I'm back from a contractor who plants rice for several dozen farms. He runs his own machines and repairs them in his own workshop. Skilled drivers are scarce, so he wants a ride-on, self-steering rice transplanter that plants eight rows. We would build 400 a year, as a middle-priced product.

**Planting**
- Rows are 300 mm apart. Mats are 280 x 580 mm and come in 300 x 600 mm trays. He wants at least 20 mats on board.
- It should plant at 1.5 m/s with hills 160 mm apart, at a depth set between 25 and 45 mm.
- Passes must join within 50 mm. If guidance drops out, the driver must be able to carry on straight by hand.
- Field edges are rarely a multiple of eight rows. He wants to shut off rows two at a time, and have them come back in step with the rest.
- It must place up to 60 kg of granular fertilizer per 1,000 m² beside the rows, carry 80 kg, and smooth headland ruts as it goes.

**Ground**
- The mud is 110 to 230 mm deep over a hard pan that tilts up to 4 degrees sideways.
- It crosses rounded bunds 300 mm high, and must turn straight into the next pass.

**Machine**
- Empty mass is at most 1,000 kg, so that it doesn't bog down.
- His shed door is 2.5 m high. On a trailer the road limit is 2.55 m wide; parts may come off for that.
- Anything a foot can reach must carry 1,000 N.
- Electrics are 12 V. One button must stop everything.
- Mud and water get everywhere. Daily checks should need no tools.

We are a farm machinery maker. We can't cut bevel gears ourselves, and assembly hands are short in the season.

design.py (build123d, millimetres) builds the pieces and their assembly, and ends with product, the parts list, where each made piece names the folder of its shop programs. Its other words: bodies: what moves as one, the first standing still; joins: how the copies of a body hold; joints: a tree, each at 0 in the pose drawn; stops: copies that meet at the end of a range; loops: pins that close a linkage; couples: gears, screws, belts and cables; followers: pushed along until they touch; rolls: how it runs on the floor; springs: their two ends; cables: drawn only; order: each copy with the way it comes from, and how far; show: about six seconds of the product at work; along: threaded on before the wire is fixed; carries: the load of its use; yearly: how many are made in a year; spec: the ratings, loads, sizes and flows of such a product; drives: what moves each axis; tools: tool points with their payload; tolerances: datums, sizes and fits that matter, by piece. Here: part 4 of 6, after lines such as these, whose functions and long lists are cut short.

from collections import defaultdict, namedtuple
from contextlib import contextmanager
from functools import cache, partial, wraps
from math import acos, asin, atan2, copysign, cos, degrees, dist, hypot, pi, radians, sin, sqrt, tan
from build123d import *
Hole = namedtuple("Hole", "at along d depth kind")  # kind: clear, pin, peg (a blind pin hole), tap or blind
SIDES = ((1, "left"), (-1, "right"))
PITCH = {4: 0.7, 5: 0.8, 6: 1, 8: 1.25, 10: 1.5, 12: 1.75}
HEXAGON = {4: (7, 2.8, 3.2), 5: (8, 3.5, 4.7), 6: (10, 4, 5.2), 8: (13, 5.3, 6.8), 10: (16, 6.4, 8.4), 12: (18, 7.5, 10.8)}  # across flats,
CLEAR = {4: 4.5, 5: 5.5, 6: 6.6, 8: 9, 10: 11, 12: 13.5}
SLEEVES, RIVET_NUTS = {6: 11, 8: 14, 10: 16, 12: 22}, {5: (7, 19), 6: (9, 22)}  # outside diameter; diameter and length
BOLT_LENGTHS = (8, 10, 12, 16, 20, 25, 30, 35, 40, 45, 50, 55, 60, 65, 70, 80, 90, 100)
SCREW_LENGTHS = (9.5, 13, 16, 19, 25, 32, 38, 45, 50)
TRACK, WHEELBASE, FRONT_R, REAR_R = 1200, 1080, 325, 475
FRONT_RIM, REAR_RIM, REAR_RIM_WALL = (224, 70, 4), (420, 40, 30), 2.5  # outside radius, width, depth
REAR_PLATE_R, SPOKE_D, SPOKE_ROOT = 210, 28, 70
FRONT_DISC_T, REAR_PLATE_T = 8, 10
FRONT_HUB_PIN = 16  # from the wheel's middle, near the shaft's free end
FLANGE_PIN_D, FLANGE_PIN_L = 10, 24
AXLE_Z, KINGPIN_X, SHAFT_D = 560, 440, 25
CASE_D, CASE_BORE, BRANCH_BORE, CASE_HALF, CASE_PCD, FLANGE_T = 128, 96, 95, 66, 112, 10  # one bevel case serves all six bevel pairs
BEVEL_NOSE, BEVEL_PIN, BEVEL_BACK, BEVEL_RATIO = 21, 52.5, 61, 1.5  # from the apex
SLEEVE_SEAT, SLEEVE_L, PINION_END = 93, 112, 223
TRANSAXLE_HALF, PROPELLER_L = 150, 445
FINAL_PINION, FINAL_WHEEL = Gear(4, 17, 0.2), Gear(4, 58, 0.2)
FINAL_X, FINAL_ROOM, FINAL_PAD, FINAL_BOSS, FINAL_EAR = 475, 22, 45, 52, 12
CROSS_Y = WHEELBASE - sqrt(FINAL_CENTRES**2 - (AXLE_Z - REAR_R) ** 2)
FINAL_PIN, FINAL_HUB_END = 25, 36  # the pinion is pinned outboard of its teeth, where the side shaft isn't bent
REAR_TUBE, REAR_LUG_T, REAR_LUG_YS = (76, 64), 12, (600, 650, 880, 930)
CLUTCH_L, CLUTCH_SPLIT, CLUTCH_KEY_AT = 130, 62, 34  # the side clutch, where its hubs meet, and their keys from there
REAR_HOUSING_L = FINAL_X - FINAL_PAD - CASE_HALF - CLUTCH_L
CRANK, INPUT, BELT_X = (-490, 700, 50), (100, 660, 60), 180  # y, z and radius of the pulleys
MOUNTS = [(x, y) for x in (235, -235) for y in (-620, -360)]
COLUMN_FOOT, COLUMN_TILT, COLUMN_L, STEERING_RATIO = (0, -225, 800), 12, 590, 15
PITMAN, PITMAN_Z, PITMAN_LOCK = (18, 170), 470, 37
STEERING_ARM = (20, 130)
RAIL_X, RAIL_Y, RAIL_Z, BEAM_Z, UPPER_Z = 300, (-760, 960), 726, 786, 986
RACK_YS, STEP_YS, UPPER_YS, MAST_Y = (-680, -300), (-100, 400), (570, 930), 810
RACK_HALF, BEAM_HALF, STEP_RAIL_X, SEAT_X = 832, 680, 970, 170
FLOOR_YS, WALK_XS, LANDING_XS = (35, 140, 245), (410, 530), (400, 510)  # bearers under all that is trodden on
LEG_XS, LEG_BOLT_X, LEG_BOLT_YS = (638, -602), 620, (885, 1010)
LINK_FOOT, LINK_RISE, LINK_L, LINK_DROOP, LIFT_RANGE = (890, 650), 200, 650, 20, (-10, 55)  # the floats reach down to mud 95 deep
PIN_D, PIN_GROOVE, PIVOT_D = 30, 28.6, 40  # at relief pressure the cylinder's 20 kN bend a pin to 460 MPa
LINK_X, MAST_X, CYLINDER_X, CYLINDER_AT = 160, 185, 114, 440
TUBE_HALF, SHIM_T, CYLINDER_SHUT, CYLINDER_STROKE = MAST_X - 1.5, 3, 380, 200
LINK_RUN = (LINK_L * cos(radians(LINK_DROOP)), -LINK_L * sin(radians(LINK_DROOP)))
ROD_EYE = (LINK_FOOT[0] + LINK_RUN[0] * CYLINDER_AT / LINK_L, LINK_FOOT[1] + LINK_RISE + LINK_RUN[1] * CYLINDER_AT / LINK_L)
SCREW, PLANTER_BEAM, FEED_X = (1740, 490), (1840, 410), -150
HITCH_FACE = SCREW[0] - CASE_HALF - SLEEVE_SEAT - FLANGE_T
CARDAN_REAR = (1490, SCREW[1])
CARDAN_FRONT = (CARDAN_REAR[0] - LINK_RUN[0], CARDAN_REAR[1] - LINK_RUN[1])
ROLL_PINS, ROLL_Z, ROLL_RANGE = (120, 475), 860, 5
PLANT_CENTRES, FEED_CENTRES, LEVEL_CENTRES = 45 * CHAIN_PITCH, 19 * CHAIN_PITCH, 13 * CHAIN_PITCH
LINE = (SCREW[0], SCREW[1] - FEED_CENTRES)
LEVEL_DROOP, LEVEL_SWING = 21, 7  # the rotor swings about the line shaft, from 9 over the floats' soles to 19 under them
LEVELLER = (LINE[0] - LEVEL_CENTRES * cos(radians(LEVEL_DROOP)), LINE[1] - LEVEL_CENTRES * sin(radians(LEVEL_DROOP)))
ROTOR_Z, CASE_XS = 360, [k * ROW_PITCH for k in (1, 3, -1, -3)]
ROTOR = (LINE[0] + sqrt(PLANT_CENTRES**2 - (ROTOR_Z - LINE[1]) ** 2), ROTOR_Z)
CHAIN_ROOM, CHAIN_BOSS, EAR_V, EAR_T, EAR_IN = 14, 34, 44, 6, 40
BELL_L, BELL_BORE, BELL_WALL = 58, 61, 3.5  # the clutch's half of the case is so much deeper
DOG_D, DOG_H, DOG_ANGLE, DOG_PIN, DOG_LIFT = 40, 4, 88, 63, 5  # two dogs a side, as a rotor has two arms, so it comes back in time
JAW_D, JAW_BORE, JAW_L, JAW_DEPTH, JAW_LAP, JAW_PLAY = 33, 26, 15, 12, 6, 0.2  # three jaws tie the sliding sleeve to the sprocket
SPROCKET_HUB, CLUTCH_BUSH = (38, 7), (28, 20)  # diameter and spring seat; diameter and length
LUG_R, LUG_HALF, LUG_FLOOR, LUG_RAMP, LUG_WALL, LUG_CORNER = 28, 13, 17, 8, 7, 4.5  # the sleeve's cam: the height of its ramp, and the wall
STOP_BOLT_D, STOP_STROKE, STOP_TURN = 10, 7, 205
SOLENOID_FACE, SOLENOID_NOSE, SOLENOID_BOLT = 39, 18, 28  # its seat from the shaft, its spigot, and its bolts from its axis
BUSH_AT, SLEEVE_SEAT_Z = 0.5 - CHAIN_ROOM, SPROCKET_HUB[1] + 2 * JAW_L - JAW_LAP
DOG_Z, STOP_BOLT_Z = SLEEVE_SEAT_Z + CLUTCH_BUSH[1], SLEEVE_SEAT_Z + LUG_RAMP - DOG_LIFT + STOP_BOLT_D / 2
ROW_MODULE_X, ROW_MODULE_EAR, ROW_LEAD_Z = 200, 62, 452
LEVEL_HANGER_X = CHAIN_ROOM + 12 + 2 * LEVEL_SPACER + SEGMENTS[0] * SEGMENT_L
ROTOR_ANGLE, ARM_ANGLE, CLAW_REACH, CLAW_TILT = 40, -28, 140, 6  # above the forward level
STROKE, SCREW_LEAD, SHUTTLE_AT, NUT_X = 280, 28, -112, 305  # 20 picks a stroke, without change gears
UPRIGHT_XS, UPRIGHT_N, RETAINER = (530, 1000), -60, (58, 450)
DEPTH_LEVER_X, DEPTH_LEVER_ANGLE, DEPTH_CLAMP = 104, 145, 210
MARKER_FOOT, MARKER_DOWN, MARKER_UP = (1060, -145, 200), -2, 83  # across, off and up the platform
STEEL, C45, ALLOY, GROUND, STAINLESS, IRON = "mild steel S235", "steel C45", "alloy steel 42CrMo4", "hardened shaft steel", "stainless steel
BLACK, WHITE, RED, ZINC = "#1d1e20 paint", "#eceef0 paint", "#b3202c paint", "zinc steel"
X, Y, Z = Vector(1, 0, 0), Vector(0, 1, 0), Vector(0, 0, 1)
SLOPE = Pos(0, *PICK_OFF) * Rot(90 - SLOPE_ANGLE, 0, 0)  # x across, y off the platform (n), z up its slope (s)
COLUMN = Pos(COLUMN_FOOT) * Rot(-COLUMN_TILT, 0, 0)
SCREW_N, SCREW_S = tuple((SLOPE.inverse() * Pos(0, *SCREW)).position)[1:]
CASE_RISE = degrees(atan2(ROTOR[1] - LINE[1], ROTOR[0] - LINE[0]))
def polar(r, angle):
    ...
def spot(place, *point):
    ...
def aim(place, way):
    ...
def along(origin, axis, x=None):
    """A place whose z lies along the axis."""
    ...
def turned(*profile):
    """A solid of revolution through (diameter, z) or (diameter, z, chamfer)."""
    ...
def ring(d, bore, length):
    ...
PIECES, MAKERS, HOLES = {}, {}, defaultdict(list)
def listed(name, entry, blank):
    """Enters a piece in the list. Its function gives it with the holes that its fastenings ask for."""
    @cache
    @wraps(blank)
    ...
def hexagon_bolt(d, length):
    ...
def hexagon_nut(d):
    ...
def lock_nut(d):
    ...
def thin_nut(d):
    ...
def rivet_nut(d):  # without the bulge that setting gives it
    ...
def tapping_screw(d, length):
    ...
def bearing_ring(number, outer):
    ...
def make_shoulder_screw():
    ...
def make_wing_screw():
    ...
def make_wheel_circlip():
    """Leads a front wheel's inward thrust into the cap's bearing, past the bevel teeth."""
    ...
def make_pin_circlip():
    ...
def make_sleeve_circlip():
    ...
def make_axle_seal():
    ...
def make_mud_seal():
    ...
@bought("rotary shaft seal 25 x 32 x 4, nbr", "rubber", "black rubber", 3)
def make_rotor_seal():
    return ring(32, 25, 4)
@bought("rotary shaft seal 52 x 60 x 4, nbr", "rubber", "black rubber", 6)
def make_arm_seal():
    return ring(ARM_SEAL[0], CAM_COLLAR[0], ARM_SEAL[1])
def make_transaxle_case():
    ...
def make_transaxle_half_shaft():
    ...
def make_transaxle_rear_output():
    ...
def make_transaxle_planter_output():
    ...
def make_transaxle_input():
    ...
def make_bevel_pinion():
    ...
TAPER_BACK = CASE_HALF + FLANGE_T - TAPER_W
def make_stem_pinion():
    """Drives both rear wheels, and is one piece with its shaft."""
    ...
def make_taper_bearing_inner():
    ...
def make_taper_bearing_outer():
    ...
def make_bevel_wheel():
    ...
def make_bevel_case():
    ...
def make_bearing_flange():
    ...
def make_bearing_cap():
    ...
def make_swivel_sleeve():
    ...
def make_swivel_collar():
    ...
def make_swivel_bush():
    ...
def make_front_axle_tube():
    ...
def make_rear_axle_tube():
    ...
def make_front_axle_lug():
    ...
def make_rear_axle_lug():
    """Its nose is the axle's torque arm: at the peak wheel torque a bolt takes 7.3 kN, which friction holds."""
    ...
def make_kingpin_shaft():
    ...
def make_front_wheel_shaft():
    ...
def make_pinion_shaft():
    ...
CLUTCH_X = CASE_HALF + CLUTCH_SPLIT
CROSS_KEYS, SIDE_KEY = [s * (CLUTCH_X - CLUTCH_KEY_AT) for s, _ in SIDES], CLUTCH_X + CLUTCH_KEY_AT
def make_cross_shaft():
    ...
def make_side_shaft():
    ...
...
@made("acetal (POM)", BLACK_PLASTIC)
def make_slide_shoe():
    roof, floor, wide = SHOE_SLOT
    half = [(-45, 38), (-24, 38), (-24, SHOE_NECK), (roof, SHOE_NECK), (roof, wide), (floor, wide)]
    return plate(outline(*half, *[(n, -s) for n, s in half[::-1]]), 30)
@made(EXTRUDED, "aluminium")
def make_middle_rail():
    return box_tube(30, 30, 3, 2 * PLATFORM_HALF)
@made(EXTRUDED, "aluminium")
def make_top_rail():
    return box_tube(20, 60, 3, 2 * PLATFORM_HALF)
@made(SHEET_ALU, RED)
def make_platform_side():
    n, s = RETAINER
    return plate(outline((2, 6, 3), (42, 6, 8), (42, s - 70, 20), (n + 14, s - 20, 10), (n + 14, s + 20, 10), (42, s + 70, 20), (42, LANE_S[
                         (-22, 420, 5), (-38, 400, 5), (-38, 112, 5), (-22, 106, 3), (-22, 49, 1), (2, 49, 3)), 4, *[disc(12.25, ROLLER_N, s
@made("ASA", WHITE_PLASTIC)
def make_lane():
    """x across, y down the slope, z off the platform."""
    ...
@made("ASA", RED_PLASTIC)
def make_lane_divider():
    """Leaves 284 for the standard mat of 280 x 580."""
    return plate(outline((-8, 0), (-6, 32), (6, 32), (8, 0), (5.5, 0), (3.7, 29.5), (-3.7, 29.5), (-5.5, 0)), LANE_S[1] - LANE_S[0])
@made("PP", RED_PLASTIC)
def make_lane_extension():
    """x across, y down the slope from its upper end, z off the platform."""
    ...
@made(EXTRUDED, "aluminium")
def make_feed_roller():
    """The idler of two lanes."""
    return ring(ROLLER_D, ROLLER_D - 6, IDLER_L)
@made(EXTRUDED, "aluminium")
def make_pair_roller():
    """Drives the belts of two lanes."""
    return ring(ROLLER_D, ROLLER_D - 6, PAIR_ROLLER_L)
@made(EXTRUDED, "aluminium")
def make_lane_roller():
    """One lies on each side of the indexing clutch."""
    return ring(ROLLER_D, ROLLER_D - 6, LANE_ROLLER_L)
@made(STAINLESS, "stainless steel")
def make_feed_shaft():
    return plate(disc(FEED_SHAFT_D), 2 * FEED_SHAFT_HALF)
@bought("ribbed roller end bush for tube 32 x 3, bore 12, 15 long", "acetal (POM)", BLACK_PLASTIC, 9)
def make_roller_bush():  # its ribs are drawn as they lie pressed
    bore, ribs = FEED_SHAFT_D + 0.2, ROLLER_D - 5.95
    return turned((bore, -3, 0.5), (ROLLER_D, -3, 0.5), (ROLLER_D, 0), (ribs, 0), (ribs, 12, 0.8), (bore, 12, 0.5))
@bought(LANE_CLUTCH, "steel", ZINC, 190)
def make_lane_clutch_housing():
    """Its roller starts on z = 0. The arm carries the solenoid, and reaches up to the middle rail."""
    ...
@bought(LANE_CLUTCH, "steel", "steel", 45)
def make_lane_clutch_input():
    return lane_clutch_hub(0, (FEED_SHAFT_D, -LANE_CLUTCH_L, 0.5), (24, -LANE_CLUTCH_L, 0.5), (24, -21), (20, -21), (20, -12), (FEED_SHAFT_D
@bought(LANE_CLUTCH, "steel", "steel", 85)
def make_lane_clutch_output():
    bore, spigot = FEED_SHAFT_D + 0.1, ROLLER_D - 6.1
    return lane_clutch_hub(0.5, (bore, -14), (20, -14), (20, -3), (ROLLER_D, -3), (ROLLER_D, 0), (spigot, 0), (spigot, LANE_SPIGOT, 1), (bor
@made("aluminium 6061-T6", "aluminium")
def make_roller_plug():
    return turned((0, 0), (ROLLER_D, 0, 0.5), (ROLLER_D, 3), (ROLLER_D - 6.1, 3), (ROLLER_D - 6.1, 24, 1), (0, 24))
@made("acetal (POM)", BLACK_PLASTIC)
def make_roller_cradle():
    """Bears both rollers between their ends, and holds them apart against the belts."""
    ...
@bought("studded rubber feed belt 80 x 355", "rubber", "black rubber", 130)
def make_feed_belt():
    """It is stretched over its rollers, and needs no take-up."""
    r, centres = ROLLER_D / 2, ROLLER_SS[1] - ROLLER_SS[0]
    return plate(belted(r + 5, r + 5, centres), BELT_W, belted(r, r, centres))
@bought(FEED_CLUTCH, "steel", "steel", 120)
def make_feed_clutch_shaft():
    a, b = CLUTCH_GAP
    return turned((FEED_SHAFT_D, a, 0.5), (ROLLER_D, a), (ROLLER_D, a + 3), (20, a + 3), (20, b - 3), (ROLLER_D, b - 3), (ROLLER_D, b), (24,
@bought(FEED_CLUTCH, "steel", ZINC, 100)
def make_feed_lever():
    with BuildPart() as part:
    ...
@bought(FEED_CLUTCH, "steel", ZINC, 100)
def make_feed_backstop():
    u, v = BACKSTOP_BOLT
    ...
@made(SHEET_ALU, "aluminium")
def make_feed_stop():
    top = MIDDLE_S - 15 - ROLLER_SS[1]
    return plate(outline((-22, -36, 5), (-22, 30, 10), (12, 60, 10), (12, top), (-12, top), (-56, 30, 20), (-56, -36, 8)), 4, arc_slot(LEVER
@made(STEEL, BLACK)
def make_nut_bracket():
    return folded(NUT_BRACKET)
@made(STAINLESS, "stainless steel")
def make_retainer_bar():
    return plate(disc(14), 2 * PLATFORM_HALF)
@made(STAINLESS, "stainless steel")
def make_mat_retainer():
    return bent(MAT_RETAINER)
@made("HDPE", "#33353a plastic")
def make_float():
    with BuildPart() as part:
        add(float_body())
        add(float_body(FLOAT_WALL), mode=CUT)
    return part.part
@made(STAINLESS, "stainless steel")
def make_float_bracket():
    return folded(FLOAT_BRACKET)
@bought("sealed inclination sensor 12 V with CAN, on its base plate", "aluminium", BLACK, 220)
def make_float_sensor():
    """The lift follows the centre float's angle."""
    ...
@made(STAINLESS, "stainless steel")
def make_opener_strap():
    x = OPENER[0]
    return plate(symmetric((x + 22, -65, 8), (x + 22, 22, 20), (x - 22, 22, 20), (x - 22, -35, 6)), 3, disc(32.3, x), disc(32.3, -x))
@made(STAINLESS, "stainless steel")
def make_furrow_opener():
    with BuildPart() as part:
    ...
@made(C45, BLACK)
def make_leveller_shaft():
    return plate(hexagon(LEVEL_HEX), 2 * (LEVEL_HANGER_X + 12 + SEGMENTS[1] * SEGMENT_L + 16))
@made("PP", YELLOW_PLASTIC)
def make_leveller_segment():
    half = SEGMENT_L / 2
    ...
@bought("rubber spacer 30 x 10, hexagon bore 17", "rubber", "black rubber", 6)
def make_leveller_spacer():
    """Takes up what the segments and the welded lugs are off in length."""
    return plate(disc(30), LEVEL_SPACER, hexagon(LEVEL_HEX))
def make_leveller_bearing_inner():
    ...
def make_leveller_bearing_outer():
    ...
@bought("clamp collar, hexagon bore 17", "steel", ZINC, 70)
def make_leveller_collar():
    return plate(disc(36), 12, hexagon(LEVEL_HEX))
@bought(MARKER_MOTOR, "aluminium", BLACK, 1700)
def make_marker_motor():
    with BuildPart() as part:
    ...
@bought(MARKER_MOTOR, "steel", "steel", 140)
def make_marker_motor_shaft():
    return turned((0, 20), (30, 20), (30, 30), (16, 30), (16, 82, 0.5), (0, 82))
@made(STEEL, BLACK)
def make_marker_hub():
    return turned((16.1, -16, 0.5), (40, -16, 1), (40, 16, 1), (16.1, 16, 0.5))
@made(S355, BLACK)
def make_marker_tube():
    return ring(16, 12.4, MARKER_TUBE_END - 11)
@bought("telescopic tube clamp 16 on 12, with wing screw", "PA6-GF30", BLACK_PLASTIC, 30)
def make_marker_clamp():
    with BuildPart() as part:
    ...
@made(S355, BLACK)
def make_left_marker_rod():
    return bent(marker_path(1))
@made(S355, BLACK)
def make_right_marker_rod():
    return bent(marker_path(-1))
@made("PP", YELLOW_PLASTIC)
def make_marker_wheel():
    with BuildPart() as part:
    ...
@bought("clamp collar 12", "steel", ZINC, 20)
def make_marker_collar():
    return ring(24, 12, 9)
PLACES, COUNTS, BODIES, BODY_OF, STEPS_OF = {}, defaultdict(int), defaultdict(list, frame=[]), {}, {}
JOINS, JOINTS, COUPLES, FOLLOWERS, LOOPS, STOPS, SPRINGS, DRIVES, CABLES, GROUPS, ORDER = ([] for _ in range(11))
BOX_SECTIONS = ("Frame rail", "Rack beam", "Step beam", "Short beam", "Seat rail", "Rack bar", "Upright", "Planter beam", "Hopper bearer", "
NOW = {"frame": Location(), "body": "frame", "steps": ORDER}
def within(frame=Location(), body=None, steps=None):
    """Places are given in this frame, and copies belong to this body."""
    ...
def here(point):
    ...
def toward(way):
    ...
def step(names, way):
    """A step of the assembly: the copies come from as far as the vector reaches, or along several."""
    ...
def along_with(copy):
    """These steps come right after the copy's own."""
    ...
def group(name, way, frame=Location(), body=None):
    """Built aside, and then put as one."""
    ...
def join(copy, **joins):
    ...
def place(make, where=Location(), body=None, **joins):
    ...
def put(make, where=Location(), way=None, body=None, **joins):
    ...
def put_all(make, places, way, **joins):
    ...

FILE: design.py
def standard(name, entry, blank, *sizes):
    return MAKERS.get(name) or listed(name, entry, partial(blank, *sizes))


def hole(copy, at, way, d, depth, kind="clear"):
    name, into = copy.rpartition("-")[0], PLACES[copy].inverse() * NOW["frame"]
    new = Hole(spot(into, *at), aim(into, way), d, depth, kind)
    if any((h.at + h.along * h.depth / 2 - new.at - new.along * depth / 2).length < 0.01 for h in HOLES[name]):
        return
    HOLES[name].append(new)
    if kind in ("tap", "blind") and "bought" in PIECES[name]:
        PIECES[name].setdefault("threads", []).append({"male": False, "d": d, "pitch": PITCH[d], "from": list(new.at), "to": list(new.at + new.along * depth)})


def crush_sleeve(copy, at, way, d, t):
    """Welded through a box section, so that its bolt clamps solid steel."""
    hole(copy, at, way, SLEEVES[d] + 0.2, t)
    entry = {"bought": f"steel spacer for M{d}, {SLEEVES[d]} x {t}", "material": STEEL, "finish": BLACK, "grams": round((SLEEVES[d] ** 2 - CLEAR[d] ** 2) * t / 162)}
    with along_with(copy):
        put(standard(f"Crush sleeve {d}x{t}", entry, ring, SLEEVES[d], CLEAR[d], t), along(at, way, square_to(way)), -way * (t + 2), weld=copy)


def set_rivet_nut(copy, at, way, d, t):
    outside, length = RIVET_NUTS[d]
    hole(copy, at, way, outside, t, "pin")
    entry = {"bought": f"closed-end blind rivet nut M{d}, reduced head, multigrip 1.5-5.5", "material": STAINLESS, "finish": "stainless steel", "grams": d - 1,
             "threads": [{"male": False, "d": d, "pitch": PITCH[d], "from": [0, 0, -5], "to": [0, 0, 2 - length]}]}
    with along_with(copy):
        put(standard(f"Rivet nut M{d}", entry, rivet_nut, d), along(at, -way, square_to(way)), -way * (length + 2), crimp=copy)


def bolts(d, points, way, *stack, end="nut", slack=0.0, then=None):
    """Hexagon bolts from the points, through (copy, thickness) after another. They end in a lock nut, or with threadlocker in the last copy:
    "tap" through it, "blind", or in a rivet nut, "insert". In a tight place, the last piece comes by a second move, then. A pivot has slack."""
    total, points = sum(t for _, t in stack) + slack, [Vector(p) for p in points]
    if end == "blind":
        length = max(n for n in BOLT_LENGTHS if n <= total - 1.5 * PITCH[d])
    else:
        length = min(n for n in BOLT_LENGTHS if n >= total + {"nut": HEXAGON[d][2] + 0.3 * d + 0.5, "tap": -2, "insert": 1.5 * d}[end])
    for p in points:
        for k, (copy, t) in enumerate(stack):
            at, kind = p + way * sum(s[1] for s in stack[:k]), end if k == len(stack) - 1 else "nut"
            if kind == "insert":
                set_rivet_nut(copy, at, way, d, t)
            elif kind != "nut":
                hole(copy, at, way, d, t, kind)
            elif copy and copy.rpartition("-")[0] in BOX_SECTIONS:
                crush_sleeve(copy, at, way, d, t)
            elif copy:
                hole(copy, at, way, CLEAR[d], t)
    bolt = standard(f"Bolt M{d}x{length}", {"bought": f"ISO4017 M{d}x{length}"}, hexagon_bolt, d, length)
    out = -way * (length + 3)
    names = put_all(bolt, [along(p, -way, square_to(way)) for p in points], [out, then] if then and end != "nut" else out)
    if end == "nut":
        nuts(d, [p + way * total for p in points], way, then.length if then else length - total + 2, "Lock nut")
    return names


def wing_screws(points, *stack):
    """Down through a cover that comes off without tools, into rivet nuts in the last copy."""
    for p in map(Vector, points):
        for k, (copy, t) in enumerate(stack):
            at = p - Z * sum(s[1] for s in stack[:k])
            if k < len(stack) - 1:
                hole(copy, at, -Z, CLEAR[6], t)
            else:
                set_rivet_nut(copy, at, -Z, 6, t)
        put(make_wing_screw, Pos(p), Z * 22)


def square_to(way):
    return way.cross(X if abs(way.X) < 0.7 else Y).normalized()


def nuts(d, points, way, travel, kind="Nut"):
    norm, blank = {"Nut": ("ISO4032", hexagon_nut), "Lock nut": ("ISO7040", lock_nut), "Thin nut": ("ISO4035", thin_nut)}[kind]
    return put_all(standard(f"{kind} M{d}", {"bought": f"{norm} M{d}"}, blank, d), [along(p, way, square_to(way)) for p in points], way * travel)


def screws(d, points, way, *stack, blind=False, then=()):
    """Tapping screws, which cut their thread in the last copy."""
    total, points = sum(t for _, t in stack), [Vector(p) for p in points]
    length = max(n for n in SCREW_LENGTHS if n < total) if blind else min(n for n in SCREW_LENGTHS if n >= total + 0.8 * d + 1)
    clear, pilot = {2.9: (3.2, 2.3), 4.8: (5.5, 3.8), 6.3: (7, 5)}[d]
    for p in points:
        for k, (copy, t) in enumerate(stack):
            if copy:
                hole(copy, p + way * sum(s[1] for s in stack[:k]), way, pilot if k == len(stack) - 1 else clear, t)
    screw = standard(f"Screw {d}x{length}", {"bought": f"TAPPING {d}x{length}"}, tapping_screw, d, length)
    out = -way * (length + 3)
    put_all(screw, [along(p, -way, square_to(way)) for p in points], [out, *then] if then else out)


def spring_pin(d, length):
    return turned((0.6 * d, -length / 2), (d, -length / 2, 0.5), (d, length / 2, 0.5), (0.6 * d, length / 2))


def spring_pin_of(d, length):
    entry = {"bought": f"slotted spring pin ISO 8752 {d} x {length}", "material": "spring steel", "finish": "blackened steel", "grams": round(d * d * length / 250, 1)}
    return standard(f"Spring pin {d}x{length}", entry, spring_pin, d, length)


def cross_pin(d, length, where, *copies, side=1, kind="pin", then=()):
    """A spring pin along the x of its place, through a hub and its shaft."""
    out = X * side * (length + 2)
    with within(where, BODY_OF[copies[0]]):
        for copy in copies:
            hole(copy, -X * (length / 2 + 0.5), X, d, length + 1, kind)
        put(spring_pin_of(d, length), along((0, 0, 0), X), [out, *then] if then else out, press=copies)


def dowel_pin(d, length):
    return turned((0, 0), (d, 0, d / 10), (d, length, d / 10), (0, length))


def dowels(table, *halves):
    """In the ears of two case halves that meet on z = 0, and tight in those named, before their bolts go in."""
    for x, y, d, t in table:
        put(standard(f"Dowel {d}x{2 * t}", {"bought": f"ISO2338 {d}x{2 * t}"}, dowel_pin, d, 2 * t), Pos(x, y, -t), Z * (2 * t + 2), press=halves)


def bearing(number, where, way, seat, inner_body):
    """Presses a ball bearing into its seat, and gives its inner ring."""
    inner, outer = (standard(f"Bearing {number} {side}", {"bought": f"BEARING {number}"} if number != 6207 else
                             {"bought": "ball bearing 6207-2RS, 35 x 72 x 17", "material": "steel", "finish": "steel", "grams": grams}, bearing_ring, number, side == "outer")
                    for side, grams in (("inner", 100), ("outer", 190)))
    rings = [place(inner, where, inner_body), place(outer, where, press=seat)]  # in bored H7 seats, a push fit with retaining compound
    step(rings, way)
    return rings[0]


def shoulder_screw(at, way, copy, t):
    hole(copy, at, -way, 10, t, "tap")
    with within(body=BODY_OF[copy]):
        put(make_shoulder_screw, along(at, way), way * 32)
        if t < 10:
            nuts(10, [at - way * t], -way, 6, "Thin nut")


def joint(name, on, at, axis, kind="hinge", **more):
    JOINTS.append({"name": name, "type": kind, "on": on, "moves": name, "at": here(at), "axis": toward(axis), **more})


CLUTCHED = {"friction": True, "ratio": 1}  # the two hubs of a clutch turn the same way


def couple(follows, drive, between, **more):
    COUPLES.append({"follows": follows, "drive": drive, "between": between, **more})


def drive(name, by, rated, peak, speed, brake=False):
    DRIVES.append({"joint": name, "by": by, "rated": rated, "peak": peak, "speed": speed, "brake": brake})


def case_bolts(face, flange, case, lug=None):
    """Four M8 through a flange into a face of a bevel case; the two on +x may also take a lug."""
    points = [polar(CASE_PCD / 2, a) for a in (45, -45, 135, -135)]
    with within(face, BODY_OF[case]):
        if lug != "later":
            bolts(8, [(*p, FLANGE_T + 8 * bool(lug)) for p in points[:2]], -Z, (lug, 8 * bool(lug)), (flange, FLANGE_T), (case, 19), end="blind")
        if lug in (None, "later"):
            bolts(8, [(*p, FLANGE_T) for p in points[2:]], -Z, (flange, FLANGE_T), (case, 19), end="blind")


def flange_pins(face, flange, case):
    """Two shear pins between the bolts take the wheel's torque into the axle housing."""
    with within(face, BODY_OF[case]):
        for s, _ in SIDES:
            at = X * s * CASE_PCD / 2
            hole(flange, at + Z * FLANGE_T, -Z, FLANGE_PIN_D, FLANGE_T, "pin")
            hole(case, at, -Z, FLANGE_PIN_D, FLANGE_PIN_L - FLANGE_T, "peg")
            put(spring_pin_of(FLANGE_PIN_D, FLANGE_PIN_L), Pos(at + Z * (FLANGE_T - FLANGE_PIN_L / 2)), Z * (FLANGE_PIN_L + 2), press=[flange, case])


def bevel_gear(make, apex, shaft_copy, travel=60):
    gear = put(make, apex, aim(apex, -Z) * travel, BODY_OF[shaft_copy])
    cross_pin(8, 40, apex * Pos(0, 0, BEVEL_PIN), gear, shaft_copy)
    if make is make_bevel_wheel:
        cross_pin(8, 40, apex * Pos(0, 0, BEVEL_PIN - 12) * Rot(0, 0, 90), gear, shaft_copy)
    return gear


def pin_tube_end(tube, spindle, far):
    """Two pins share the torque."""
    for inset in (13, 31):
        cross_pin(8, 32, PLACES[tube] * Pos(0, 0, PROPELLER_L - inset if far else inset), tube, spindle)


FACE, FLIP = Pos(0, 0, CASE_HALF), Rot(180, 0, 0)


def axle_housing(tube, length, lug, lug_at, shaft_body):
    """Two flanges, a tube and a lug, welded along z, with a bearing in the far end."""
    pipe = put(tube, Pos(0, 0, FLANGE_T))
    hanger = put(lug, lug_at, Z * length, weld=pipe)
    near = put(make_bearing_flange, Location(), -Z * 40, weld=pipe)
    far = put(make_bearing_flange, Pos(0, 0, length) * FLIP, Z * 40, weld=pipe)
    return near, far, hanger, bearing(6205, Pos(0, 0, length - 10), Z * 30, far, shaft_body)


def taper_bearing(where, way, seat, inner_body):
    rings = [place(make_taper_bearing_inner, where, inner_body), place(make_taper_bearing_outer, where, press=seat)]
    step(rings, way)
    return rings[0]


def quill(shaft_body, collar_body=None, tapered=False):
    """A sleeve with two bearings on z, seen from the apex; a collar may swivel on it."""
    with within(FACE):
        sleeve, collar = put(make_swivel_sleeve), None
        if tapered:
            head = taper_bearing(Pos(0, 0, TAPER_BACK - CASE_HALF), -Z * 30, sleeve, shaft_body)
        else:
            head = bearing(6205, Pos(0, 0, -5), -Z * 30, sleeve, shaft_body)
        rings = [head, bearing(6205, Pos(0, 0, SLEEVE_SEAT), Z * 30, sleeve, shaft_body)]
        if collar_body:
            with group("collar", Z * 110, Pos(0, 0, SLEEVE_SEAT + FLANGE_T) * FLIP, collar_body):
                collar = put(make_swivel_collar)
                put(make_swivel_bush, way=Z * 100, press=collar)
            put(make_sleeve_circlip, Pos(0, 0, SLEEVE_SEAT + 13.3), Z * 20, snap=sleeve)
    return sleeve, collar, rings


def stem_quill(name, apex, case):
    with group("pinion quill", aim(apex, Z) * 80, apex):
        sleeve, _, rings = quill(name, tapered=True)
        pinion = put(make_stem_pinion, way=-Z * 200, body=name, press=rings)
    case_bolts(apex * FACE, sleeve, case)
    return pinion


def pinion_quill(name, apex, case, collar_body):
    with group("pinion quill", aim(apex, Z) * 80, apex):
        sleeve, collar, rings = quill(name, collar_body)
        spindle = put(make_pinion_shaft, way=Z * 200, body=name, press=rings)
        pinion = bevel_gear(make_bevel_pinion, Location(), spindle)
    case_bolts(apex * FACE, sleeve, case)
    return spindle, pinion, collar


# ---------------------------------------------------------------- Chassis, assembled

def fit_front_axle(s, side, transaxle, half_shaft):
    knuckle, kingpin, wheel, half = (f"{side} {name}" for name in ("knuckle", "kingpin shaft", "front wheel", "half shaft"))
    head, foot = Vector(KINGPIN_X, 0, AXLE_Z), Vector(KINGPIN_X, 0, FRONT_R)
    with within(Rot(0, 0, 90 - 90 * s)):
        root = along((TRANSAXLE_HALF, 0, AXLE_Z), X)
        with group("front axle housing", X * 300, root):
            near, far, lug, inner = axle_housing(make_front_axle_tube, KINGPIN_X - CASE_HALF - TRANSAXLE_HALF, make_front_axle_lug, Pos(0, 0, RAIL_X - 30 - TRANSAXLE_HALF), half)
        join(inner, press=half_shaft)
        flange_pins(root, near, transaxle)
        with within(root):
            for x, y in (polar(CASE_PCD / 2, 45 + 90 * k) for k in range(4)):
                bolts(8, [(x, y, FLANGE_T)], -Z, (near, FLANGE_T), (transaxle, 19), end="blind", then=Vector(-y, x, 0))
        first = bevel_gear(make_bevel_pinion, along(head, -X), half_shaft)
        upper = put(make_bevel_case, along(head, Y), X * 160)
        flange_pins(along(head, -X) * FACE, far, upper)
        case_bolts(along(head, -X) * FACE, far, upper)
        case_bolts(along(head, X) * FACE, put(make_bearing_cap, along(head, X) * FACE, X * 30), upper)
        with group("kingpin", -Z * 80, along(head, -Z)):
            sleeve, collar, rings = quill(kingpin, knuckle)
            spindle = put(make_kingpin_shaft, way=Z * 200, body=kingpin, press=rings)
            second = bevel_gear(make_bevel_wheel, Location(), spindle)
            third = bevel_gear(make_bevel_pinion, Pos(0, 0, AXLE_Z - FRONT_R) * FLIP, spindle)
        case_bolts(along(head, -Z) * FACE, sleeve, upper)
        with within(body=knuckle):
            lower = put(make_bevel_case, along(foot, -Y), -Z * 80)
            with group("front stub axle", X * 160, along(foot, X)):
                flange = put(make_bearing_flange, FACE)
                outer = bearing(6205, FACE * Pos(0, 0, -5), -Z * 30, flange, wheel)
                stub = put(make_front_wheel_shaft, way=-Z * 140, body=wheel, press=outer)
                put(make_axle_seal, FACE * Pos(0, 0, 14), Z * 100, press=flange)
                fourth = bevel_gear(make_bevel_wheel, Location(), stub, 150)
                put(make_wheel_circlip, Pos(0, 0, -BEVEL_BACK), -Z * 20, wheel, snap=stub)
            case_bolts(along(foot, X) * FACE, flange, lower)
            with group("bearing cap", -X * 30, along(foot, -X) * FACE):
                cap = put(make_bearing_cap)
                join(bearing(6205, Pos(0, 0, -5), -Z * 30, cap, wheel), press=stub)
            case_bolts(along(foot, -X) * FACE, cap, lower)
        with group("front wheel", X * 120, along((TRACK / 2, 0, FRONT_R), X), wheel):
            hub = put(make_front_hub, Pos(0, 0, -FRONT_DISC_T / 2))
            web = put(make_front_disc, Pos(0, 0, -FRONT_DISC_T / 2), Z * 30, weld=hub)
            band = put(make_front_rim, Pos(0, 0, -FRONT_RIM[1] / 2), Z * 80, weld=web)
            put(make_front_tyre, way=Z * 120, press=band)
        cross_pin(10, 50, along((TRACK / 2 - FRONT_HUB_PIN, 0, FRONT_R), X), hub, stub, then=[-Z * 42, X * 300])
    with within(Pos(s * KINGPIN_X, 0, FRONT_R + CASE_HALF + FLANGE_T), knuckle):
        k = polar(CASE_PCD / 2, 45)[0]
        arm = put(make_steering_arm, along((0, 0, 0), -X, -Y), -Y * 60)
        for x in (k, -k):
            bolts(8, [(x, -k, 8)], -Z, (arm, 8), (collar, FLANGE_T), (lower, 19), end="blind", then=X * x)
            bolts(8, [(x, k, 0)], -Z, (collar, FLANGE_T), (lower, 19), end="blind", then=X * x)
    joint(half, "frame", (s * 250, 0, AXLE_Z), X)
    joint(kingpin, "frame", (s * KINGPIN_X, 0, 440), Z)
    joint(knuckle, "frame", (s * KINGPIN_X, 0, 440), Z)
    joint(wheel, knuckle, (s * KINGPIN_X, 0, FRONT_R), X)
    overall = REAR_R / FRONT_R * BEVEL_RATIO * FINAL_PINION.teeth / FINAL_WHEEL.teeth
    couple(half, "propeller shaft", [half_shaft, "Transaxle rear output-1"], ratio=-overall, unit=True)
    couple(kingpin, half, [second, first], ratio=-s / BEVEL_RATIO, unit=True)
    couple(wheel, kingpin, [fourth, third], ratio=-s / BEVEL_RATIO, unit=True)
    return lug, arm


def fit_side_clutch(s, name, centre_case, cross):
    with within(along((0, CROSS_Y, AXLE_Z), X * s)):
        put(make_clutch_key, Pos(0, 0, CROSS_KEYS[0]), X * 20, "cross shaft", press=cross)
        housing, turn = place(make_side_clutch_housing, FACE), Rot(0, 0, s * degrees(atan2(AXLE_Z - REAR_R, CROSS_Y - WHEELBASE)))
        hubs = [place(make_side_clutch_input, Pos(0, 0, CLUTCH_X) * FLIP, "cross shaft"), place(make_side_clutch_output, Pos(0, 0, CLUTCH_X) * turn, name)]
        step([housing, *hubs], Z * 80)
        case_bolts(FACE, housing, centre_case)
    joint(name, "frame", (s * RAIL_X, CROSS_Y, AXLE_Z), X)
    return housing, hubs, turn


def fit_final_drive(s, side, centre_case, cross):
    wheel, name, out = f"{side} rear wheel", f"{side} side shaft", X * s
    clutch, hubs, keyway = fit_side_clutch(s, name, centre_case, cross)
    root = along((s * (CASE_HALF + CLUTCH_L), CROSS_Y, AXLE_Z), out)
    with group("rear axle housing", out * 320, root):
        lug_at = root.inverse() * along((s * (RAIL_X - 20 - REAR_LUG_T / 2) - REAR_LUG_T / 2, CROSS_Y, AXLE_Z), X)
        near, far, lug, inner = axle_housing(make_rear_axle_tube, REAR_HOUSING_L, make_rear_axle_lug, lug_at, name)
        rings = [inner, bearing(6205, Pos(0, 0, -5), -Z * 30, near, name)]
        with within(Pos(0, 0, -CASE_HALF - CLUTCH_L) * keyway, name):  # pressed in on the bench; its keyed end then slides into the clutch
            spindle = put(make_side_shaft, way=-Z * 320, press=rings)
            put(make_clutch_key, Pos(0, 0, SIDE_KEY), X * 20, press=spindle)
    with within(root):
        bolts(8, [(*polar(CASE_PCD / 2, 45 + 90 * k), FLANGE_T) for k in range(4)], -Z, (near, FLANGE_T), (clutch, 12), end="tap")
    pinion_at = along((s * FINAL_X, CROSS_Y, AXLE_Z), out, Vector(0, CROSS_Y - WHEELBASE, AXLE_Z - REAR_R))
    pinion = put(make_final_pinion, pinion_at, out * 70, name)
    cross_pin(10, 40, pinion_at * Pos(0, 0, FINAL_PIN), pinion, spindle)
    joint_face = along((s * FINAL_X, WHEELBASE, REAR_R), out, Vector(0, CROSS_Y - WHEELBASE, AXLE_Z - REAR_R))
    case = put(make_final_case, joint_face * FLIP, out * 90)
    housing_end = root * Pos(0, 0, REAR_HOUSING_L) * FLIP
    flange_pins(housing_end, far, case)
    case_bolts(housing_end, far, case)
    with within(joint_face):
        dowels(FINAL_DOWELS, case)
        with group("final cover", Z * 70):
            cover = put(make_final_cover)
            with group("rear stub axle", -Z * 130):
                with within(body=wheel):
                    stub = put(make_rear_wheel_shaft)
                    for turn in WHEEL_KEY_TURNS:
                        put(make_wheel_key, Rot(0, 0, turn), Vector(polar(20, turn)), press=stub)
                    gear = put(make_final_wheel, way=Z * 160, press=stub)
                for z, way, seat in ((-FINAL_ROOM - 17, -Z * 30, case), (FINAL_ROOM, Z * 110, cover)):  # pressed on while both ends of the shaft are free
                    join(stub, press=bearing(6207, Pos(0, 0, z), way, seat, wheel))
            put(make_mud_seal, Pos(0, 0, FINAL_BOSS - 10), Z * 90, press=cover)
        bolts(8, [(*p, SPOT_Z) for p in FINAL_EARS], -Z, (cover, SPOT_Z), (case, FINAL_EAR), end="tap")
    joint(wheel, "frame", (s * FINAL_X, WHEELBASE, REAR_R), X)
    ratio = -FINAL_WHEEL.teeth / FINAL_PINION.teeth
    if s > 0:
        couple(name, wheel, [pinion, gear], ratio=ratio)
        couple("cross shaft", name, hubs, **CLUTCHED)
    else:
        couple(name, "cross shaft", hubs[::-1], **CLUTCHED)
        couple(wheel, name, [gear, pinion], ratio=1 / ratio)
    return lug


def fit_rear_wheels():
    for k, (s, side) in enumerate(SIDES, 1):
        with within(PLACES[f"Rear wheel shaft-{k}"] * Pos(0, 0, TRACK / 2 - FINAL_X)):
            with group("rear wheel", Z * 120, body=f"{side} rear wheel"):
                under = Pos(0, 0, -SPOKE_D / 2 - REAR_PLATE_T)
                hub = put(make_rear_hub, under)
                web = put(make_spoke_plate, under, Z * 30, weld=hub)
                spokes = put_all(make_spoke, [Rot(0, 0, 120 * n) * along(X * SPOKE_ROOT, X) for n in range(3)], Z * 40, weld=web)
                band = put(make_rear_rim, Pos(0, 0, -REAR_RIM[1] / 2), Z * 60, weld=spokes)
                put(make_rear_tyre, Rot(0, 0, s * degrees(atan2(AXLE_Z - REAR_R, WHEELBASE - CROSS_Y))), Z * 120, press=band)
            for z, turn in ((-57, 0), (-35, 90)):
                cross_pin(12, 60, Pos(0, 0, z) * Rot(0, 0, turn), hub, f"Rear wheel shaft-{k}")


def fit_drive_train():
    case = place(make_transaxle_case)
    halves = [place(make_transaxle_half_shaft, Rot(0, 0, 90 - 90 * s) * along((0, 0, AXLE_Z), X), f"{side} half shaft") for s, side in SIDES]
    output = place(make_transaxle_rear_output, along((0, 0, AXLE_Z), Y), "propeller shaft")
    pulley = place(make_transaxle_input, along((0, *INPUT[:2]), X), "input shaft")
    step([case, *halves, output, pulley, place(make_transaxle_planter_output, along((0, 0, CARDAN_FRONT[1]), Y), "take-off")], None)
    apex = Vector(0, CROSS_Y, AXLE_Z)
    start = CROSS_Y - CASE_HALF - SLEEVE_SEAT - 15 - PROPELLER_L
    tube = put(make_propeller_shaft, along((0, start, AXLE_Z), Y), Y * 80, "propeller shaft")
    pin_tube_end(tube, output, False)
    with group("rear axle", Y * 90):
        cross = put(make_cross_shaft, along(apex, X), body="cross shaft")
        crown = bevel_gear(make_bevel_wheel, along(apex, X), cross, 200)
        centre = put(make_bevel_case, Pos(apex) * Rot(0, 0, 180), -X * 200)
        pinion = stem_quill("propeller shaft", along(apex, -Y), centre)
        rear_lugs = [fit_final_drive(s, side, centre, cross) for s, side in SIDES]
    pin_tube_end(tube, pinion, True)
    joint("cross shaft", "frame", apex, X)
    joint("propeller shaft", "frame", (0, 600, AXLE_Z), Y)
    joint("input shaft", "frame", (140, *INPUT[:2]), X)
    couple("propeller shaft", "cross shaft", [pinion, crown], ratio=BEVEL_RATIO, unit=True)
    couple("input shaft", "propeller shaft", [pulley, output], ratio=-12, unit=True)  # stepless: this is its ratio at planting speed
    drive("left rear wheel", [case, output], 700, 1200, 200, True)
    return rear_lugs, [fit_front_axle(s, side, case, half) for (s, side), half in zip(SIDES, halves)]


def weld_frame():
    with group("frame", Z * 400):
        first = put(make_rack_beam, along((5 - RACK_HALF, RACK_YS[0], BEAM_Z), X))
        rails = put_all(make_frame_rail, [along((s * RAIL_X, RAIL_Y[0], RAIL_Z), Y) for s, _ in SIDES], -Z * 100, weld=first)
        put(make_rack_beam, along((5 - RACK_HALF, RACK_YS[1], BEAM_Z), X), Z * 60, weld=rails)
        put_all(make_step_beam, [along((-BEAM_HALF, y, BEAM_Z), X) for y in STEP_YS], Z * 60, weld=rails)
        mast_beam = put(make_short_beam, along((-RAIL_X - 20, MAST_Y, BEAM_Z), X), Z * 60, weld=rails)
        put(make_short_beam, along((-RAIL_X - 20, RAIL_Y[0] - 20, RAIL_Z - 20), X), -Y * 60, weld=rails)
        for x, y in MOUNTS:
            put(make_engine_bracket, Pos(x, y, RAIL_Z - 48) * Rot(0, 0, 180 * (x < 0)), -Z * 40, weld=rails[x < 0])
        for y in UPPER_YS:
            posts = [put(make_upper_post, Pos(s * RAIL_X, y, BEAM_Z - 20), Z * 60, weld=rail) for (s, _), rail in zip(SIDES, rails)]
            put(make_upper_beam, along((-BEAM_HALF, y, UPPER_Z), X), Z * 60, weld=posts)
        put_all(make_floor_bearer, [along((30 - BEAM_HALF, y, BEAM_Z), X) for y in FLOOR_YS], Z * 60, weld=rails)
        for make, xs, y, z, beam in ((make_walk_bearer, WALK_XS, RACK_YS[0], BEAM_Z, "Rack beam"), (make_landing_bearer, LANDING_XS, UPPER_YS[0], UPPER_Z, "Upper beam"),
                                     (make_hopper_bearer, [LEG_BOLT_X], UPPER_YS[0], UPPER_Z, "Upper beam")):
            put_all(make, [along((s * x, y + 20, z), Y) for s, _ in SIDES for x in xs], Z * 60, weld=[f"{beam}-1", f"{beam}-2"])
        put_all(make_hopper_outrigger, [along((s * LEG_BOLT_X, UPPER_YS[1] + 20, UPPER_Z), Y) for s, _ in SIDES], Y * 40, weld="Upper beam-2")
        put_all(make_seat_rail, [along((s * SEAT_X, UPPER_YS[0] - 20, UPPER_Z), -Y) for s, _ in SIDES], -Y * 40, weld="Upper beam-1")
        put_all(make_mast_plate, [along((s * (MAST_X + 5) - 5, *LINK_FOOT), X) for s, _ in SIDES], Y * 150, weld=[mast_beam, "Upper beam-2"])
    return rails


def fit_chassis():
    rear_lugs, fronts = fit_drive_train()
    rails = weld_frame()
    for (s, _), rail, rear, (front, _) in zip(SIDES, rails, rear_lugs, fronts):
        for lug, t, d, ys in ((front, 10, 10, (-40, 40)), (rear, REAR_LUG_T, 12, REAR_LUG_YS)):
            bolts(d, [(s * (RAIL_X + 20), y, RAIL_Z) for y in ys], -X * s, (rail, 40), (lug, t), end="tap")
    bolts(8, [(s * 84, STEP_YS[1] + 20, BEAM_Z) for s, _ in SIDES], -Y, ("Step beam-2", 40), ("Transaxle case-1", 12), end="tap")
    mounts = put_all(make_engine_mount, [Pos(x, y, RAIL_Z - 40) for x, y in MOUNTS], Z * 100)
    for k, (mount, at) in enumerate(zip(mounts, MOUNTS)):
        bolts(10, [(*at, RAIL_Z - 48)], Z, (f"Engine bracket-{k + 1}", 8), (mount, 10.3), end="blind")
    engine, pulley = place(make_engine), place(make_engine_pulley, along((0, *CRANK[:2]), X), "crankshaft")
    step([engine, pulley], Z * 400)
    for mount, at in zip(mounts, MOUNTS):
        bolts(10, [(*at, RAIL_Z)], -Z, (engine, 10), (mount, 10.3), end="blind")
    belt = put(make_drive_belt, along((BELT_X + 3, *CRANK[:2]), X, Vector(0, INPUT[0] - CRANK[0], INPUT[1] - CRANK[1])), "wound")
    joint("crankshaft", "frame", (150, *CRANK[:2]), X)
    couple("crankshaft", "input shaft", [pulley, "Transaxle input-1"], belt=belt)
    tank = put(make_fuel_tank, Pos(0, 685, RAIL_Z + 40), Z * 400)
    for (s, _), rail in zip(SIDES, rails):
        bolts(8, [(s * RAIL_X, 700, RAIL_Z + 48)], -Z, (tank, 8), (rail, 80))

    box, pitman = place(make_steering_gearbox, Pos(COLUMN_FOOT)), place(make_pitman_arm, Pos(COLUMN_FOOT), "steering")
    step([box, pitman, place(make_steering_input, COLUMN, "steering wheel")], -Z * 700)
    bolts(10, [(s * 68, RACK_YS[1] + 32, BEAM_Z) for s, _ in SIDES], -Y, (box, 12), ("Rack beam-2", 40))
    joint("steering", "frame", (0, COLUMN_FOOT[1], 600), Z, range=[-PITMAN_LOCK, PITMAN_LOCK])
    STOPS.extend({"joint": "steering", "at": s * PITMAN_LOCK, "between": [pitman, box]} for s, _ in SIDES)
    for (s, side), (_, arm) in zip(SIDES, fronts):
        inner, outer = Vector(s * PITMAN[0], COLUMN_FOOT[1] + PITMAN[1], PITMAN_Z - 16), Vector(s * (KINGPIN_X + STEERING_ARM[0]), -STEERING_ARM[1], PITMAN_Z - 16)
        put(make_tie_rod, along(inner, Z, outer - inner), -Y * 60, f"{side} tie rod")
        shoulder_screw(inner + Z * 16, -Z, pitman, 12)
        shoulder_screw(outer, Z, arm, 8)
        joint(f"{side} tie rod", "steering", inner + Z * 8, Z)
        LOOPS.append({"between": [f"{side} tie rod", f"{side} knuckle"], "at": here(outer + Z * 8), "axis": [0, 0, 1]})


def pivot_pin(y, z, body, make=make_pivot_pin, half=PIN_HALF):
    with within(along((0, y, z), X), body):
        pin = put(make, way=-Z * 410)
        for s, _ in SIDES:
            put(make_pin_shims, along(Z * s * (half - SHIM_T), Z * s), Z * s * 15)
            put(make_pin_circlip, along(Z * s * (half + 0.05), Z * s), Z * s * 15, snap=pin)


def link_frame(name, make, rise, eyes, split, **more):
    foot = (0, LINK_FOOT[0], LINK_FOOT[1] + rise)
    with group("link frame", Y * 200, along(foot, X, Vector(0, *LINK_RUN)), name):
        tubes = {(eyes[0], -60): put(make_pivot_tube, Pos(eyes[0], 0, -TUBE_HALF))}
        links = [put(make, Pos(0, 0, s * LINK_X - 6), Z * s * 60, weld=list(tubes.values())) for s, _ in SIDES]
        for eye in eyes[1:]:
            tubes[eye, -60] = put(make_pivot_tube, Pos(eye, 0, -TUBE_HALF), Z * 400, weld=links)
        tubes[split, -60] = put(make_long_pivot_tube, Pos(split, 0, -TUBE_HALF), -Z * 300, weld=links[1])
        tubes[split, LINK_X - 19] = put(make_short_pivot_tube, Pos(split, 0, CYLINDER_X + 15.5), Z * 70, weld=links[0])
        for (u, z), tube in tubes.items():
            hole(tube, (u, PIVOT_D / 2, z), -Y, 6, 5.5, "tap")
            put(make_grease_nipple, along((u, PIVOT_D / 2, z), Y), Y * 10)
    joint(name, "frame", foot, X, **more)

def fit_linkage():
    run = Vector(0, *LINK_RUN).normalized()
    z, start = CARDAN_FRONT[1], MAST_Y - 27.6 - PROPELLER_L
    tube = put(make_propeller_shaft, along((0, start, z), Y), Y * 600, "take-off")
    pin_tube_end(tube, "Transaxle planter output-1", False)
    hanger = put(make_hanger_bearing, along((0, MAST_Y + 17, z), -Y), Y * 40)
    bolts(10, [(s * 52, MAST_Y, BEAM_Z + 20) for s, _ in SIDES], -Z, ("Short beam-1", 40), (hanger, 12))
    link_frame("lower links", make_lower_link, 0, (LINK_L,), 0)
    front, rear, up = Vector(0, *CARDAN_FRONT), Vector(0, *CARDAN_REAR), X.cross(run)
    step([place(make_front_yoke, along(front, Y), "take-off"), place(make_cardan_cross, along(front, run), "front cross"), place(make_cardan_shaft, along(front, run), "cardan shaft"),
          place(make_cardan_cross, along(rear, run), "rear cross"), place(make_rear_yoke, along(rear, Y), "planter input")], Y * 160)
    pin_tube_end(tube, "Front yoke-1", True)
    joint("take-off", "frame", (0, MAST_Y, z), Y)
    joint("front cross", "take-off", front, X)
    joint("cardan shaft", "front cross", front, up)
    joint("rear cross", "cardan shaft", rear, up)
    LOOPS.append({"between": ["planter input", "rear cross"], "at": here(rear), "axis": [1, 0, 0]})
    link_frame("lift", make_upper_link, LINK_RISE, (LINK_L, 0), CYLINDER_AT, range=list(LIFT_RANGE))
    base, eye = Vector(CYLINDER_X, *LINK_FOOT), Vector(CYLINDER_X, *ROD_EYE)
    cylinder = [place(make_cylinder_barrel, along(base, X, eye - base), "cylinder"), place(make_cylinder_rod, along(eye, X, eye - base), "cylinder rod")]
    step(cylinder, [Z * 120, Y * 700])
    pivot_pin(*LINK_FOOT, "frame")
    pivot_pin(LINK_FOOT[0], LINK_FOOT[1] + LINK_RISE, "frame")
    pivot_pin(*ROD_EYE, "lift", make_cylinder_pin, ROD_PIN_HALF)
    joint("cylinder", "frame", base, X)
    shut = CYLINDER_SHUT - (eye - base).length  # the piston bottoms just past each end of the lift's range
    joint("cylinder rod", "cylinder", (base + eye) / 2, eye - base, "slide", range=[shut, shut + CYLINDER_STROKE])
    LOOPS.append({"between": ["cylinder rod", "lift"], "at": here(eye), "axis": [1, 0, 0]})
    drive("lift", cylinder, 2200, 2500, 22, True)  # 140 and 160 bar on the shortest arm, 125 at the top


# ---------------------------------------------------------------- Planter, assembled

def weld_planter_frame():
    beam = put(make_planter_beam, along((-1100, *PLANTER_BEAM), X))
    lugs = [(x - 2 * EAR_T, make_chain_case_lug) for x in CASE_XS] + [(FEED_X - 2 * EAR_T, make_feed_case_lug), (EAR_T, make_leveller_case_lug), (DEPTH_LEVER_X, make_depth_quadrant)]
    for s, _ in SIDES:
        lugs += [(s * (CASE_HALF + FLANGE_T + 4) - 4, make_bevel_case_lug), (s * (LEVEL_HANGER_X - 4) - 4, make_leveller_lug)]
        lugs += [(s * x - 3, make_upright_gusset) for x in (UPRIGHT_XS[0] + 18, UPRIGHT_XS[1] - 18)]
    at = {x: put(make, along((x, *PLANTER_BEAM), X), X * copysign(1130 - abs(x), x), weld=beam) for x, make in sorted(lugs, key=lambda lug: abs(lug[0]))}
    uprights, tabs = {}, {}
    for s, _ in SIDES:
        for x, gusset in zip(UPRIGHT_XS, (18, -18)):
            uprights[s * x] = put(make_upright, SLOPE * Pos(s * x, UPRIGHT_N, -4), aim(SLOPE, Y) * 60, weld=at[s * (x + gusset) - 3])
            tab_x = s * (x - 15 - RAIL_TAB / 2)
            tabs[tab_x] = put(make_rail_tab, SLOPE * along((tab_x, UPRIGHT_N + 15, 0), -Y), aim(SLOPE, Y) * 20, weld=uprights[s * x])
        put(make_marker_plate, SLOPE * along((s * MARKER_FOOT[0], UPRIGHT_N - 15, MARKER_FOOT[2]), -Y, X * s), X * s * 100, weld=uprights[s * UPRIGHT_XS[1]])
    put(make_roll_lug, along((ROLL_PINS[1], HITCH_FACE + 24, ROLL_Z), -Y), -X * 40, weld=uprights[UPRIGHT_XS[0]])
    put(make_roll_brace, along((0, *BRACE_FOOT), BRACE_RUN.cross(X), -X), BRACE_RUN.cross(X).normalized() * 60, weld=[beam, uprights[UPRIGHT_XS[0]]])
    for s, _ in SIDES:
        front = PLANTER_BEAM[0] - 25 - GUARD.d
        guard = put(make_guard, Pos(s * 992, front + GUARD.d / 2, PLANTER_BEAM[1]) * Rot(0, 90 - 90 * s, 0), X * s * 150)
        bolts(6, [(s * x, front, PLANTER_BEAM[1]) for x in (1008, 1082)], Y, (guard, GUARD.d), (beam, 50))
    return at, uprights, tabs


def hexagon_bearing(where, way, seat):
    step([place(make_leveller_bearing_inner, where, "leveller"), place(make_leveller_bearing_outer, where, press=seat)], way)


def case_half(make, s, way, front_body, rear_body):
    """One half of a chain case with its bearings and seals; that of a planting case carries a sun holder at the rear."""
    with group("case half", way, Location() if s > 0 else FLIP):
        half, holder, rear, seal_z, bell = put(make), None, None, CHAIN_BOSS - 7, BELL_L * (make is make_clutch_case_half)
        front = bearing(6005, Pos(0, 0, CHAIN_ROOM + bell), -Z * (40 + bell), half, front_body)
        put(make_axle_seal, Pos(0, 0, seal_z + bell), Z * 15, press=half)
        if make is make_feed_case_half:
            rear = bearing(6005, Pos(FEED_CENTRES, 0, CHAIN_ROOM), -Z * 40, half, rear_body)
            put(make_axle_seal, Pos(FEED_CENTRES, 0, seal_z), Z * 15, press=half)
        elif make is make_leveller_case_half:
            hexagon_bearing(Pos(LEVEL_CENTRES, 0, CHAIN_ROOM), -Z * 40, half)
        else:
            with within(Pos(PLANT_CENTRES, 0, 0)):
                holder = put(make_sun_holder, Rot(0, 0, toward(Z)[0] * (180 - ROTOR_ANGLE - CASE_RISE)), Z * 30, press=half)
                cross_pin(4, 16, Pos(20.5, 0, CHAIN_BOSS - 5) * Rot(0, 0, 180), half, holder, side=-1, kind="peg")  # times the sun
                rear = bearing(6003, Pos(0, 0, CHAIN_ROOM), -Z * 40, holder, rear_body)
    join(front, press="Line shaft-1")
    return half, rear, holder


def lay_chain(make, centres, slack):
    """The chain, and its tensioner on that side of the case's middle line."""
    belt = put(make, way="wound")
    put(make_long_tensioner if centres == PLANT_CENTRES else make_short_tensioner, Pos(centres / 2, 0, 0) * Rot(0, 0, 90 - 90 * slack), Z * 25)
    return belt


LEVEL_CASE = along((0, *LINE), X, Vector(0, *polar(1, 180 + LEVEL_DROOP)))


def fit_leveller_case(line):
    with within(LEVEL_CASE * FLIP):
        halves = [case_half(make_leveller_case_half, -1, Z * 1040, "planting", "leveller")[0]]
        driver = line_sprocket(Location(), Z * 1040, line)
        driven = put(make_leveller_sprocket, Pos(LEVEL_CENTRES, 0, 0), Z * 40, "leveller")
        belt = lay_chain(make_leveller_chain, LEVEL_CENTRES, 1)
        halves.insert(0, case_half(make_leveller_case_half, 1, Z * 1040, "planting", "leveller")[0])
    with within(LEVEL_CASE):
        dowels(chain_dowels(LEVEL_CENTRES), *halves)
        bolts(6, [(*p, EAR_T) for p in chain_ears(LEVEL_CENTRES) if p != (0, -EAR_V)], -Z, (halves[1], EAR_T), (halves[0], EAR_T))
    joint("leveller", "planter", (0, *LEVELLER), X)
    couple("leveller", "planting", [driven, driver], belt=belt)


def line_sprocket(where, way, spindle, make=make_line_sprocket):
    wheel = put(make, where, way, BODY_OF[spindle])
    cross_pin(5, 32, where * Pos(0, 0, 9), wheel, spindle)
    return wheel


def feed_sprocket(u, way, spindle):
    """Its pin lies between the two rows of teeth, and is driven in from the middle of the open case."""
    wheel, side = put(make_feed_sprocket, Pos(u, 0, 0), way, BODY_OF[spindle]), -1 if u else 1
    cross_pin(5, 32, Pos(u, 0, 0), wheel, spindle, side=side, then=[X * side * 30, Z * 100])
    return wheel


def fit_row_clutch(k, line, way):
    """Threads a clutch on the line shaft, and gives its sprocket. The sprocket's and the sleeve's bushes run free on the shaft."""
    wheel, slider, stroke = f"row sprocket {k}", f"row sleeve {k}", JAW_DEPTH - JAW_LAP
    with within(Rot(0, 0, STOP_TURN - 90 - degrees(atan2(LUG_WALL - STOP_BOLT_D / 2, LUG_R)))):
        with group("clutch sprocket", way, body=wheel):
            hub = put(make_clutch_sprocket)
            put(make_clutch_bush, Pos(0, 0, BUSH_AT), -Z * 40, press=hub)
        spring = put(make_clutch_spring, Pos(0, 0, SPROCKET_HUB[1]), way, wheel)
        with group("clutch sleeve", way, Pos(0, 0, SLEEVE_SEAT_Z), slider):
            sleeve = put(make_clutch_sleeve)
            put(make_clutch_bush, way=Z * 40, press=sleeve)
        dog = put(make_clutch_dog, Pos(0, 0, DOG_Z) * Rot(0, 0, 90), way, "planting")
        cross_pin(5, DOG_D, Pos(0, 0, DOG_PIN) * Rot(0, 0, 90), dog, line)
    joint(wheel, "planter", (0, 0, 0), -Z)
    joint(slider, wheel, Z * STOP_BOLT_Z, -Z, "slide", range=[0, stroke])
    STOPS.extend({"joint": slider, "at": at, "between": [sleeve, other]} for at, other in ((0, dog), (stroke, hub)))
    SPRINGS.append({"copy": spring, "from": [wheel, here(Z * SPROCKET_HUB[1])], "to": [slider, here(Z * SLEEVE_SEAT_Z)]})
    couple(wheel, "planting", [sleeve, dog], ratio=1)  # while the stop bolt is drawn back
    return hub


def fit_row_stops(cases):
    """A solenoid on each clutch's bell, and on the beam the module that works them."""
    for k, x in enumerate(CASE_XS, 1):
        name, bell = f"row stop {k}", cases[x][1]
        with within(PLACES[bell] * along((0, -SOLENOID_FACE, STOP_BOLT_Z), -Y, Z)):
            unit = [place(make_stop_solenoid), place(make_stop_bolt, body=name)]
            step(unit, Z * 30)
            bolts(5, [(s * SOLENOID_BOLT, 0, SOLENOID_FLANGE) for s, _ in SIDES], -Z, (unit[0], SOLENOID_FLANGE), (bell, 10), end="tap")
            joint(name, "planter", (0, 0, 0), -Z, "slide", range=[0, STOP_STROKE])
        STOPS.extend({"joint": name, "at": at, "between": unit[::-1]} for at in (0, STOP_STROKE))
        drive(name, unit, 25, 30, 150)
    with within(Pos(ROW_MODULE_X, *BRACE_FOOT)):
        module = put(make_row_module, way=Z * 40)
        bolts(5, [(s * ROW_MODULE_EAR, 0, 4) for s, _ in SIDES], -Z, (module, 4), ("Planter beam-1", 3), end="insert")


def fit_planter_drive():
    """The line shaft with its chain cases, the feed screw and the bevel case."""
    line = put(make_line_shaft, along((-LINE_HALF - BELL_L, *LINE), X), body="planting")
    fit_leveller_case(line)
    feed, apex, cases = along((FEED_X, *LINE), -X, Z), Vector(0, *SCREW), {}
    with within(feed):
        inner, first, _ = case_half(make_feed_case_half, -1, Z * 900, "planting", "feed screw")
    with group("feed screw", X * 500):
        screw, nut = place(make_feed_screw, along(apex, X), "feed screw"), place(make_feed_nut, SLOPE * Pos(NUT_X + SHUTTLE_AT, SCREW_N, SCREW_S), "shuttle")
        step([screw, nut], None)
        flanges = []
        for s, _ in SIDES:
            with group("screw flange", -X * 680, along(apex, X * s) * FACE):
                flanges.append(put(make_bearing_flange))
                join(bearing(6205, Pos(0, 0, -5), -Z * 30, flanges[-1], "feed screw"), press=screw)
                put(make_axle_seal, Pos(0, 0, 14), Z * 20, press=flanges[-1])
            if s > 0:
                crown = bevel_gear(make_bevel_wheel, along(apex, X), screw, 640)
                case = put(make_bevel_case, Pos(apex) * Rot(0, 0, 180), -X * 640)
            case_bolts(along(apex, X * s) * FACE, flanges[-1], case, "later")
        spindle, pinion, collar = pinion_quill("planter input", along(apex, -Y), case, "hitch")
    with within(feed):
        wheels = [feed_sprocket(FEED_CENTRES, Z * 460, screw), feed_sprocket(0, Z * 900, line)]
        belt = lay_chain(make_feed_chain, FEED_CENTRES, -1)
        outer, second, _ = case_half(make_feed_case_half, 1, Z * 900, "planting", "feed screw")
        dowels(chain_dowels(FEED_CENTRES), inner, outer)
    join(screw, press=[first, second])
    cases[FEED_X] = (feed * FLIP, outer, inner)
    joint("planting", "planter", (0, *LINE), X)
    joint("feed screw", "planter", apex, X)
    joint("planter input", "planter", apex - Y * 110, Y)
    couple("feed screw", "planting", wheels, belt=belt)
    couple("planter input", "feed screw", [pinion, crown], ratio=BEVEL_RATIO, unit=True)
    couple("shuttle", "feed screw", [nut, screw], ratio=SCREW_LEAD / 360, unit=True)
    holders = {}
    for k, x in enumerate(CASE_XS, 1):
        name, frame, way = f"rotor pair {k}", along((x, *LINE), -X, Vector(0, *polar(1, CASE_RISE))), Z * (1080 + BELL_L + x)
        with along_with(line) if x > 0 else within(), within(frame, "planter"):  # all go on from the right end, the left ones first
            plain, first, holders[x, 1] = case_half(make_chain_case_half, -1, way, "planting", name)
            driver = fit_row_clutch(k, line, way)
            with group("rotor shaft", Z * 160, Pos(PLANT_CENTRES, 0, 0) * Rot(0, 0, ROTOR_ANGLE + CASE_RISE - 180), name):
                axle = put(make_rotor_shaft)
                driven = line_sprocket(Location(), Z * 160, axle, make_rotor_sprocket)
            belt = lay_chain(make_planting_chain, PLANT_CENTRES, 1)
            bell, second, holders[x, -1] = case_half(make_clutch_case_half, 1, way, "planting", name)
            dowels(chain_dowels(PLANT_CENTRES), plain, bell)
        join(axle, press=[first, second])
        cases[x] = (frame * FLIP, bell, plain)
        joint(name, "planter", (x, *ROTOR), X)
        couple(name, f"row sprocket {k}", [driven, driver], belt=belt, ratio=1)
    drive("planting", ["Transaxle case-1", "Transaxle planter output-1"], 35, 80, 1860, True)  # the clutch slips at 0.2 of the feed chain's breaking load
    return cases, holders, flanges, case, spindle, collar
